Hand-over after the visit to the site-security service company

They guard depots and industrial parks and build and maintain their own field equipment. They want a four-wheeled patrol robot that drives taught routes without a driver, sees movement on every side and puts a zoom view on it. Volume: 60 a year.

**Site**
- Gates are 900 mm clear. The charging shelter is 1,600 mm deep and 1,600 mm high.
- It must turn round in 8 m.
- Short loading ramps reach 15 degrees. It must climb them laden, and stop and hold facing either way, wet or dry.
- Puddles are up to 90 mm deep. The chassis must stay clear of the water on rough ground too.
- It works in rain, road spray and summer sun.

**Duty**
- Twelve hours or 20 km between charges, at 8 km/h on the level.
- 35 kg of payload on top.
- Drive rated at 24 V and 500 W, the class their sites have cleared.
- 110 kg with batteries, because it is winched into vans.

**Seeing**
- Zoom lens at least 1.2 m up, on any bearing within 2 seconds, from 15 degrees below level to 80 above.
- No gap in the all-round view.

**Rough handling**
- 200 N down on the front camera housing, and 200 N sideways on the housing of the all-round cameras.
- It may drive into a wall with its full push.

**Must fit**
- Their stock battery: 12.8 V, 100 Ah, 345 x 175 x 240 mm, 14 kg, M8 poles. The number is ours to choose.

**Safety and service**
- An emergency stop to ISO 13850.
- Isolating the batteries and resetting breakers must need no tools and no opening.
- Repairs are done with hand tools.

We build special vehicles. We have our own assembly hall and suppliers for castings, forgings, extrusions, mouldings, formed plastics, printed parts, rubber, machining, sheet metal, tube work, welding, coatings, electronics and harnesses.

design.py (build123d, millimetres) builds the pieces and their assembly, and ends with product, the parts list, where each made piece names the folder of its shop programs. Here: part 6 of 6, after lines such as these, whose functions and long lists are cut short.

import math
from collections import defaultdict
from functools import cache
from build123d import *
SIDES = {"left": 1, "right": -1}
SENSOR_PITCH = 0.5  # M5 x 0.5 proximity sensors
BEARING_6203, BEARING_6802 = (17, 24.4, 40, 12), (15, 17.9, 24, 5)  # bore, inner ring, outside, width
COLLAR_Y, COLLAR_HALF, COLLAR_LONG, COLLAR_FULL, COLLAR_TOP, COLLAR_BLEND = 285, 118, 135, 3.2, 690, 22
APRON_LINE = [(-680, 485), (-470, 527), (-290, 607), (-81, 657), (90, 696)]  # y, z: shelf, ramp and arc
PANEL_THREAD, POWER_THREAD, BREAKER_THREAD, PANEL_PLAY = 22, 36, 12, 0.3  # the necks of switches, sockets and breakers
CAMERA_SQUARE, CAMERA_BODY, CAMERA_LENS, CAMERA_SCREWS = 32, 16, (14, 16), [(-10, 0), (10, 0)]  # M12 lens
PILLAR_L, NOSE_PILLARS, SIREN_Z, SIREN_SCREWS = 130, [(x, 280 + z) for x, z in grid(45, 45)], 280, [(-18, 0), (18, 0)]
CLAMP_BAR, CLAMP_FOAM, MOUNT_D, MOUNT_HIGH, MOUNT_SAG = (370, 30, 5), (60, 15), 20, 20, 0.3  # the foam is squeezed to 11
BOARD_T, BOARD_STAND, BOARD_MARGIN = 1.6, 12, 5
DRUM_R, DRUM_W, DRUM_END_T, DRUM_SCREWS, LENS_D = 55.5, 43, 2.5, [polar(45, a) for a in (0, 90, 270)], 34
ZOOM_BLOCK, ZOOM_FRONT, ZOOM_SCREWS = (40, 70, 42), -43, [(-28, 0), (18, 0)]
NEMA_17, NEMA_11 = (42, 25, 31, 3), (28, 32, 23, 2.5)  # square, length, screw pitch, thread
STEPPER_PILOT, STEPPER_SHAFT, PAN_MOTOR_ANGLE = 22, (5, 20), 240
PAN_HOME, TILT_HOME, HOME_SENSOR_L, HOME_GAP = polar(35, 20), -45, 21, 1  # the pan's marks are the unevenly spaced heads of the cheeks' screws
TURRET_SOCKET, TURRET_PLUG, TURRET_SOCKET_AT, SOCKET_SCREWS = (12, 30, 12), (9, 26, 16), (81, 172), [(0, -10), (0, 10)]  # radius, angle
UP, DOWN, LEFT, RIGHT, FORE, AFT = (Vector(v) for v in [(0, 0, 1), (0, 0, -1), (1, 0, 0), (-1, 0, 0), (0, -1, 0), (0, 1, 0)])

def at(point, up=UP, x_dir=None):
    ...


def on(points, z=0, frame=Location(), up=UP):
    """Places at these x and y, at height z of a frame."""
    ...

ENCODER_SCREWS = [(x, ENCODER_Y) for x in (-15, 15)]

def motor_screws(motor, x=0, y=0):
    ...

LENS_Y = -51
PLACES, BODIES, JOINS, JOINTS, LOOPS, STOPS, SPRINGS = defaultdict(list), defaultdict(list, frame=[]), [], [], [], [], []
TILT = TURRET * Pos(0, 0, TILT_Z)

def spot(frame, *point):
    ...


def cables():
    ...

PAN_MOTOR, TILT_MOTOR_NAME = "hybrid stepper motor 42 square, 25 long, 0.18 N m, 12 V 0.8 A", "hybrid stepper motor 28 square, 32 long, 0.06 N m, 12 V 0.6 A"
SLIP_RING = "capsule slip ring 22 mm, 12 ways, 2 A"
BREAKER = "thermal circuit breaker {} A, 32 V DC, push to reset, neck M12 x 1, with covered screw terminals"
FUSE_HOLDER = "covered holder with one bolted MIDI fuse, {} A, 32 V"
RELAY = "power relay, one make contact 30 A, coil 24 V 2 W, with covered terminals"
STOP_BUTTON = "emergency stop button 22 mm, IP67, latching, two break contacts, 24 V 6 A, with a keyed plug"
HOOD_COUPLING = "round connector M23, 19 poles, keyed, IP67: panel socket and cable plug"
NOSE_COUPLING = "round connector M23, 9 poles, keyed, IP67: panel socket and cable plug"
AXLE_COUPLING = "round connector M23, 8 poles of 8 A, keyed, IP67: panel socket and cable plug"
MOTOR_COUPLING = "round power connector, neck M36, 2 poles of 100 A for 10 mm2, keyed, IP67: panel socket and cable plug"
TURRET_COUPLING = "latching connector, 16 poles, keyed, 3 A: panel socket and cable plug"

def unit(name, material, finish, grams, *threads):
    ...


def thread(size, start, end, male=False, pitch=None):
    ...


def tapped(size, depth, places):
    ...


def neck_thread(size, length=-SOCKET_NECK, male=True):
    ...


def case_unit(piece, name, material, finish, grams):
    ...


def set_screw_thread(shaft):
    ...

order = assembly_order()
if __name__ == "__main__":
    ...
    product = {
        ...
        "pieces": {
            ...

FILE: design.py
            "Swing bush": unit("flanged plain bush 16 x 18 x 17, flange 24, plastic", "acetal (POM)", "grey plastic", 2),
            "Wishbone shim": unit("shim ring DIN 988 12 x 18 x 1", "stainless steel 304", "stainless steel", 1.1),
            "Swing shim": unit("shim ring DIN 988 16 x 22 x 2", "stainless steel 304", "stainless steel", 2.8),
            "Cage cable bush": unit("nylon cable bush for a 24 hole, bore 20", "PA6", "black plastic", 1.2),
            "Cheek cable bush": unit("nylon cable bush for a 14 hole, bore 12", "PA6", "black plastic", 0.4),
            "Spindle cable bush": unit("nylon cable bush for an 8 hole, bore 6.6", "PA6", "black plastic", 0.2),
            "Hub key": unit("parallel key DIN 6885 A 6 x 6 x 36", "steel C45", "steel", 10),
            "Steering key": unit("parallel key DIN 6885 A 5 x 5 x 28", "steel C45", "steel", 5),
            "Battery": unit("LiFePO4 battery 12.8 V 100 Ah with protection board, thermistor, charge counter and isolated RS-485 port, 345 x 175 x 240", "ABS", "#2b2d30 plastic", 14000),
            "Computer": case_unit("Computer", "embedded video computer 12 V 12 W with solid-state drive, fanless", "aluminium 6063", "black paint", 620),
            "Router": case_unit("Router", "Wi-Fi router 802.11 b/g/n with Ethernet switch, 12 V 5 W", "aluminium 6063", "#c9ccd2 paint", 260),
            "Motor controller": case_unit("Motor controller", "brushed motor controller 24 V 90 A, reversing, with regenerative braking and a timed current limit", "aluminium A380", "aluminium", 480),
            "Contactor": case_unit("Contactor", "DC contactor 100 A, coil 24 V 6 W, with terminal covers", "PBT", "black plastic", 330),
            "Fuse holder": case_unit("Fuse holder", FUSE_HOLDER.format(80), "PBT", "#b3261e plastic", 60),
            "Converter": case_unit("Converter", "DC converter 18 to 36 V in, 12 V 10 A out, common minus, current-limited, potted, with covered terminals", "aluminium 6063", "black paint", 250),
            "Minus bar": case_unit("Minus bar", "covered bus bar 150 A, two M6 studs and six M4 terminals", "PBT", "black plastic", 150),
            "Terminal block": case_unit("Terminal block", "three push-in distribution blocks on one foot, each of seven terminals, 24 A", "PA6", "grey plastic", 50),
            "Main relay": case_unit("Main relay", RELAY, "PBT", "black plastic", 90),
            "Charge relay": case_unit("Charge relay", RELAY, "PBT", "black plastic", 90),
            "Satellite antenna": case_unit("Satellite antenna", "GLONASS and GPS receiver with patch antenna, 5 V 0.3 W", "ABS", "white plastic", 60),
            "Rubber mount": unit("rubber buffer 20 x 20 with hexagon ends, M6 stud and M6 socket", "rubber NR", "black rubber", 18, thread(6, (0, 0, 0), (0, 0, -12), male=True), *tapped(6, 9, [Pos(0, 0, MOUNT_HIGH)])),
            "Cage grommet": unit("split sealing grommet for a 24 hole, with three slit ways for 3 mm cables", "rubber EPDM", "black rubber", 5),
            "Deck seal": unit("self-adhesive closed-cell EPDM tape 8 x 6, 3.2 m", "foam", "black rubber", 21),
            "Panel seal": unit("non-hardening butyl sealing cord 2.5 mm, 590 long", "rubber", "black rubber", 5),
            "Battery packer": unit("self-adhesive closed-cell EPDM tape 10 x 4, 150 long", "foam", "black rubber", 0.8),
            "Pole boot": unit("terminal boot for an M8 battery pole", "rubber EPDM", "black rubber", 4),
            "Stop button": unit(STOP_BUTTON, "PBT", "#d8281c plastic", 45, neck_thread(PANEL_THREAD)),
            "Stop plug": unit(STOP_BUTTON, "PBT", "black plastic", 6),
            "Hood socket": unit(HOOD_COUPLING, "zinc", "nickel", 40, neck_thread(PANEL_THREAD)),
            "Hood plug": unit(HOOD_COUPLING, "zinc", "nickel", 70),
            "Nose socket": unit(NOSE_COUPLING, "zinc", "nickel", 40, neck_thread(PANEL_THREAD)),
            "Nose plug": unit(NOSE_COUPLING, "zinc", "nickel", 70),
            "Axle socket": unit(AXLE_COUPLING, "zinc", "nickel", 40, neck_thread(PANEL_THREAD)),
            "Axle plug": unit(AXLE_COUPLING, "zinc", "nickel", 70),
            "Motor socket": unit(MOTOR_COUPLING, "PA6", "black plastic", 55, neck_thread(POWER_THREAD)),
            "Motor plug": unit(MOTOR_COUPLING, "PA6", "black plastic", 85),
            "Key switch": unit("key switch 22 mm, IP67, 24 V 6 A", "zinc", "chrome", 50, neck_thread(PANEL_THREAD)),
            "Charging socket": unit("charging socket, neck M36, with cap, IP67, 2 poles of 40 A and a pilot, with a 6 A contact that the plug opens", "PA6", "black plastic", 80, neck_thread(POWER_THREAD)),
            "Battery isolator": unit("battery isolator switch 22 mm, IP67, 32 V 150 A, with two covered M8 studs", "PBT", "#b3261e plastic", 190, neck_thread(PANEL_THREAD, 12)),
            "Charge breaker": unit(BREAKER.format(30), "PBT", "black plastic", 25, neck_thread(BREAKER_THREAD, 9)),
            "Branch breaker": unit(BREAKER.format(15), "PBT", "black plastic", 25, neck_thread(BREAKER_THREAD, 9)),
            "Breaker boot": unit("panel nut M12 x 1 with a sealing boot, IP67", "brass", "black rubber", 4, neck_thread(BREAKER_THREAD, 6.5, male=False)),
            "Panel nut": unit("panel nut M22 x 1", "brass", "nickel", 5, neck_thread(PANEL_THREAD, 4, male=False)),
            "Large panel nut": unit("panel nut M36 x 1.5", "brass", "nickel", 18, neck_thread(POWER_THREAD, 5, male=False)),
            "Ultrasonic sensor": unit("ultrasonic distance sensor 16 mm, sealed, bus output, 5 V 0.1 W", "aluminium", "#23272d paint", 12),
            "Siren": unit("siren 24 V 10 W, 110 dB", "ABS", "black plastic", 160, *tapped(4, 8, on(SIREN_SCREWS, up=DOWN))),
            "Spot lamp": unit("LED spot and strobe lamp 24 V 5 W, 22 mm", "aluminium", "#b9cf3e plastic", 28),
            "Diagnostics socket": unit("M12 Ethernet panel socket", "brass", "nickel", 18),
            "Board camera": unit("board camera 32 x 32 in a case, M12 lens, 70 degrees, 12 V 1 W", "aluminium", "black paint", 35, *tapped(3, 6, on(CAMERA_SCREWS, up=DOWN))),
            "Head camera": unit("board camera 32 x 32 in a case, M12 lens, 90 degrees across, 12 V 1 W", "aluminium", "black paint", 35, *tapped(3, 6, on(CAMERA_SCREWS, up=DOWN))),
            "Camera window": unit("glass window 20 x 2", "glass", "clear", 2),
            "Zoom window": unit("glass window 34 x 2", "glass", "clear", 5),
            "Dome glass": unit("clear dome cover for a 4.6 inch camera, 116.8 x 1.5", "acrylic", "clear", 68),
            "V-ring": unit("V-ring seal V-120A for shafts of 115 to 125, section 7, 12.8 wide free and 10.5 fitted", "rubber NBR", "black rubber", 22),
            "Zoom block": unit("zoom block camera 20x, 12 V 3 W, with serial control of zoom and focus", "aluminium", "black paint", 170, *tapped(3, 7, [at((DRUM_W / 2, y, z), LEFT) for y, z in ZOOM_SCREWS])),
            "Video encoder": unit("eight-channel video encoder with motion detection, 12 V 5 W", "aluminium", "aluminium", 90, *tapped(3, 8, on([(x, 0) for x, _ in ENCODER_SCREWS]))),
            "Fan": unit("axial fan 40 x 40 x 20, 12 V 1.4 W, 17 m3/h, 70 Pa, ball bearings, IP55", "PBT", "black plastic", 30),
            "Air filter": unit("open-cell filter foam strip 10 x 8, 30 ppi, 340 long", "foam", "black rubber", 1),
            "Turret socket": unit(TURRET_COUPLING, "PA6", "white plastic", 4, *tapped(3, 6, on(SOCKET_SCREWS))),
            "Turret plug": unit(TURRET_COUPLING, "PA6", "white plastic", 3),
            "Pan motor": unit(PAN_MOTOR, "steel", "black paint", 170, *tapped(3, 5.5, on(motor_screws(NEMA_17)))),
            "Pan motor shaft": unit(PAN_MOTOR, "stainless steel 303", "ground steel", 6),
            "Tilt motor": unit(TILT_MOTOR_NAME, "steel", "black paint", 105, *tapped(2.5, 5.5, on(motor_screws(NEMA_11)))),
            "Tilt motor shaft": unit(TILT_MOTOR_NAME, "stainless steel 303", "ground steel", 7),
            "Pan pulley": unit("flanged pulley for a 2 mm toothed belt 6 wide, 80 teeth, bore 15", "aluminium 6061", "aluminium", 46, set_screw_thread(BEARING_6802[0])),
            "Pan motor pulley": unit("flanged pulley for a 2 mm toothed belt 6 wide, 16 teeth, bore 5", "aluminium 6061", "aluminium", 3, set_screw_thread(STEPPER_SHAFT[0])),
            "Tilt pulley": unit("flanged pulley for a 2 mm toothed belt 6 wide, 60 teeth, bore 15", "aluminium 6061", "aluminium", 26, set_screw_thread(BEARING_6802[0])),
            "Tilt motor pulley": unit("flanged pulley for a 2 mm toothed belt 6 wide, 16 teeth, bore 5", "aluminium 6061", "aluminium", 3, set_screw_thread(STEPPER_SHAFT[0])),
            "Pan belt": {**unit("timing belt GT2, 6 wide, endless, 220 long, 110 teeth", "rubber", "black rubber", 2), "flexible": True},
            "Tilt belt": {**unit("timing belt GT2, 6 wide, endless, 232 long, 116 teeth", "rubber", "black rubber", 2), "flexible": True},
            "Slip ring": unit(SLIP_RING, "PBT", "black plastic", 18),
            "Slip ring rotor": unit(SLIP_RING, "PBT", "black plastic", 4),
            "Home sensor": unit("inductive proximity sensor M5 x 0.5, range 1.5, 12 V", "stainless steel 303", "stainless steel", 3, thread(5, (0, 0, 0), (0, 0, -HOME_SENSOR_L), male=True, pitch=SENSOR_PITCH)),
            "Circlip": {**unit("circlip DIN 471 15 x 1", "spring steel", "blackened steel", 0.6), "flexible": True},
            "Ball joint clip": {**unit("bore snap ring without lugs 22 x 1, groove 23 x 1.1", "spring steel", "blackened steel", 0.8), "flexible": True},
            "Pillar": unit("hexagon standoff M6 x 130, male and female", "aluminium 6061", "aluminium", 30, thread(6, (0, 0, 0), (0, 0, -12), male=True), *tapped(6, 14, [Pos(0, 0, PILLAR_L)])),
            "Board spacer": unit("hexagon standoff M3 x 12", "brass", "nickel", 2, thread(3, (0, 0, 0), (0, 0, BOARD_STAND))),
            "Seal spacer": unit("round spacer 7 x 4.3 x 4", "aluminium 6061", "aluminium", 0.4),
            "Sealing washer": unit("plastic washer M4, 4.3 x 9 x 0.8, nylon", "PA6", "black plastic", 0.05),
            "Tub washer": unit("sealing washer M6, 6.4 x 18 x 1.6, stainless steel faced with EPDM", "stainless steel 304", "stainless steel", 2.5),
            "Drop arm washer": unit("large washer ISO 7093 M8", "steel", "zinc steel", 6),
            "Inner ring 6203": {"bought": "BEARING 6203"},
            "Outer ring 6203": {"bought": "BEARING 6203"},
            "Inner ring 6802": {"bought": "BEARING 6802"},
            "Outer ring 6802": {"bought": "BEARING 6802"},
            "Bearing cap screw": {"bought": "ISO4762 M5x20"},
            "Steering motor screw": {"bought": "ISO4762 M6x12"},
            "Drop arm screw": {"bought": "ISO4762 M8x14"},
            "Ball joint screw": {"bought": "ISO4762 M10x40"},
            "Eye bolt": {"bought": "ISO4762 M10x45"},
            "Axle cap screw": {"bought": "ISO4762 M8x45"},
            "Wheel screw": {"bought": "ISO4762 M8x20", "finish": "zinc steel"},
            "Mast screw": {"bought": "ISO4762 M8x16"},
            "Screw M6x10": {"bought": "ISO4762 M6x10"},
            "Clamp screw": {"bought": "ISO4762 M6x16"},
            "Siren screw": {"bought": "ISO4762 M4x12"},
            "Tub screw": {"bought": "ISO7380 M6x12"},
            "Nose screw": {"bought": "ISO7380 M6x16"},
            "Skid screw": {"bought": "ISO7380 M8x12"},
            "Deck screw": {"bought": "ISO7380 M4x14", "finish": "zinc steel"},
            "Hood screw": {"bought": "ISO7380 M5x12"},
            "Shroud screw": {"bought": "ISO7380 M5x40"},
            "Case screw": {"bought": "ISO7380 M4x8"},
            "Screw M3x6": {"bought": "ISO7380 M3x6"},
            "Screw M3x8": {"bought": "ISO7380 M3x8"},
            "Screw M3x10": {"bought": "ISO7380 M3x10"},
            "Screw M2.5x10": {"bought": "ISO7380 M2.5x10"},
            "Tapping screw": {"bought": "TAPPING 2.9x9.5"},
            "Long tapping screw": {"bought": "TAPPING 2.9x13"},
            "Fan screw": {"bought": "TAPPING 2.9x25"},
            "Tilt motor washer": {"bought": "ISO7089 M2.5"},
            "Set screw": {"bought": "ISO4026 M3x4"},
            "Lock nut M10": {"bought": "ISO7040 M10"},
            "Axle nut": {"bought": "ISO7040 M16", "finish": "zinc steel"},
            "Sensor nut": unit("thin nut M5 x 0.5", "stainless steel 303", "stainless steel", 0.7, thread(5, (0, 0, 0), (0, 0, 2.5), pitch=SENSOR_PITCH)),
            "Jam nut": {"bought": "ISO4035 M10"},
            "Nose washer": {"bought": "ISO7089 M6"},
            "Hub washer": {"bought": "ISO7089 M16"},
            "Strike washer": {"bought": "ISO7089 M4"},
            "Insert": {"bought": "INSERT M4x6"},
            "Magnet": {"bought": "MAGNET 6x3"},
            "Hinge pin": {"bought": "ISO2338 3x20"},
            "Dowel": {"bought": "ISO2338 3x8"},
            "Cap O-ring": {"bought": "ORING 210x3"},
        },
        "bodies": BODIES,
        "joins": JOINS,
        "joints": JOINTS,
        "loops": LOOPS,
        "stops": STOPS,
        "springs": SPRINGS,
        "couples": [
            {"follows": "pan rotor", "drive": "pan", "between": ["Pan motor pulley-1", "Pan pulley-1"], "belt": "Pan belt-1"},
            {"follows": "tilt rotor", "drive": "tilt", "between": ["Tilt motor pulley-1", "Tilt pulley-1"], "belt": "Tilt belt-1"},
        ],
        "rolls": {"along": FORE, "wheels": [[f"{side} {end} wheel", f"Tyre-{2 * k + j + 1}"] for k, end in enumerate(("front", "rear")) for j, side in enumerate(SIDES)]},
        # The dowels' holes are reamed through plate and cheeks at once, with the cheeks lined up on a mandrel and screwed down; the three are marked as a set.
        "tolerances": {"together": [["Turret plate", "Motor cheek"], ["Turret plate", "Sensor cheek"]]},
        "drives": [
            {"joint": "left rear wheel", "by": ["Transaxle case-1", "Half shaft-1"], "rated": 19, "peak": 65, "speed": 690, "brake": True, "with": "right rear wheel"},
            {"joint": "right rear wheel", "by": ["Transaxle case-1", "Half shaft-2"], "rated": 19, "peak": 65, "speed": 690, "brake": True, "with": "left rear wheel"},
            {"joint": "steering", "by": ["Steering motor-1", "Steering output-1"], "rated": 25, "peak": 34, "speed": 40, "brake": True},  # no brake: the worm locks itself
            {"joint": "pan", "by": ["Pan motor-1", "Pan motor shaft-1"], "rated": 0.45, "peak": 0.9, "speed": 120},  # 0.18 N m x 5; the V-ring drags 0.2
            {"joint": "tilt", "by": ["Tilt motor-1", "Tilt motor shaft-1"], "rated": 0.11, "peak": 0.22, "speed": 70},
        ],
        "tools": [{"on": "Zoom block-1", "at": spot(TILT, 0, LENS_Y, 0), "payload_kg": 0}, {"on": "Deck-1", "at": (0, COLLAR_Y - 2 * COLLAR_LONG, APRON_LINE[3][1]), "payload_kg": 35}],
        "carries": [{"on": ["Deck-1"], "newtons": 345}],  # the rated payload of 35 kg
        # Rails. 24 V, 90 A peak: batteries 1 and 2 in series, 80 A slow fuse, contactor, motor controller, motor plug, drive motor (10 mm2). The controller
        #   gives 90 A for 20 s and then the motor's rated 26 A; the control board stops the robot when the motor's thermistor reads 120 C.
        #   24 V, 9 A: 15 A breaker, main relay, terminal block: converter (2.8 A); control board: steering bridge (2.9 A), contactor coil, brake coil, siren, spot lamp, status lamp.
        #   12 V, 5 A: converter, terminal block: computers, router, hood cameras; up the mast: head board, video encoder,
        #   cameras, steppers and fan.
        #   5 V, 0.5 A: made on each board, for its microcontroller; the control board's also feeds encoders and ultrasonic sensors.
        #   Each supply that leaves a board has a resettable fuse below the rating of its plug, wires and slip ring.
        #   All return through the minus bar and the isolator: when it is open, the batteries feed nothing, wherever the key stands.
        #   Charging, 25 A (6 mm2): from the charger at the base through the socket's plus pole, the charge relay and a 30 A breaker to the
        #   fuse, and back from the minus bar through the minus pole. The charger's pilot feeds that relay's coil, so the empty socket is dead.
        # The key switch feeds the main relay's coil from the 24 V breaker. With the key off the branch and the converter's 12 V are dead, the contactor is open and the brake is set.
        # Stop circuit, 3.8 A: the charging socket's contact and the stop button lie in series ahead of the steering bridge and the coils of contactor
        #   and brake; opening either cuts drive and steering and sets the brake. The button's second contact cuts the supply of the pan and tilt drivers.
        # Inputs. Drive encoder and thermistor (axle plug), steering encoder and ultrasonic sensors (nose plug): control board. Home sensors, both steppers
        #   and the zoom block's serial commands: head board, through the turret's plug; the tilt's and the zoom's take 11 of the slip ring's 12 ways.
        #   Hood cameras and satellite receiver: computer 1. Head cameras: video encoder, router, computer 2. Each board talks to its computer over RS-422.
        #   Charge, voltage and temperature of both batteries: computer 1, over RS-485; it sends the robot home when the emptiest is down to 25%.
        # Heat in the head: 14 W of cameras and encoder, 1.4 W of standing steppers and 1.5 W of fan and board, with 10 W of sun through the shell.
        #   The fan, switched by the head board, blows 2 litres a second of filtered air through it, which holds it about 10 K over the air outside.
        "cables": cables(),
        "order": order,
        "show": [
            {"move": {"roll": 500, "pan": 54}, "seconds": 1.5},
            {"move": {"roll": 800, "steering": 26}, "seconds": 1},
            {"move": {"roll": 1100, "steering": -26}, "seconds": 1},
            {"move": {"steering": 0, "pan": 200, "tilt": 60}, "seconds": 1.5},
            {"light": True, "move": {"pan": 0, "tilt": -15}, "seconds": 1.5},
        ],
        "spec": {"size": [780, 1375, 1409], "grams": 110000, "volts": 24, "watts": 500, "loads": [
            {"on": "Bumper-1", "newtons": 620, "way": AFT},  # the drive's full push
            {"on": "Hood-1", "newtons": 200, "way": DOWN},
            {"on": "Head shell-1", "newtons": 200, "way": LEFT},
            {"joint": "steering", "newton_metres": 54},  # a kerb against one front wheel
        ]},
    }
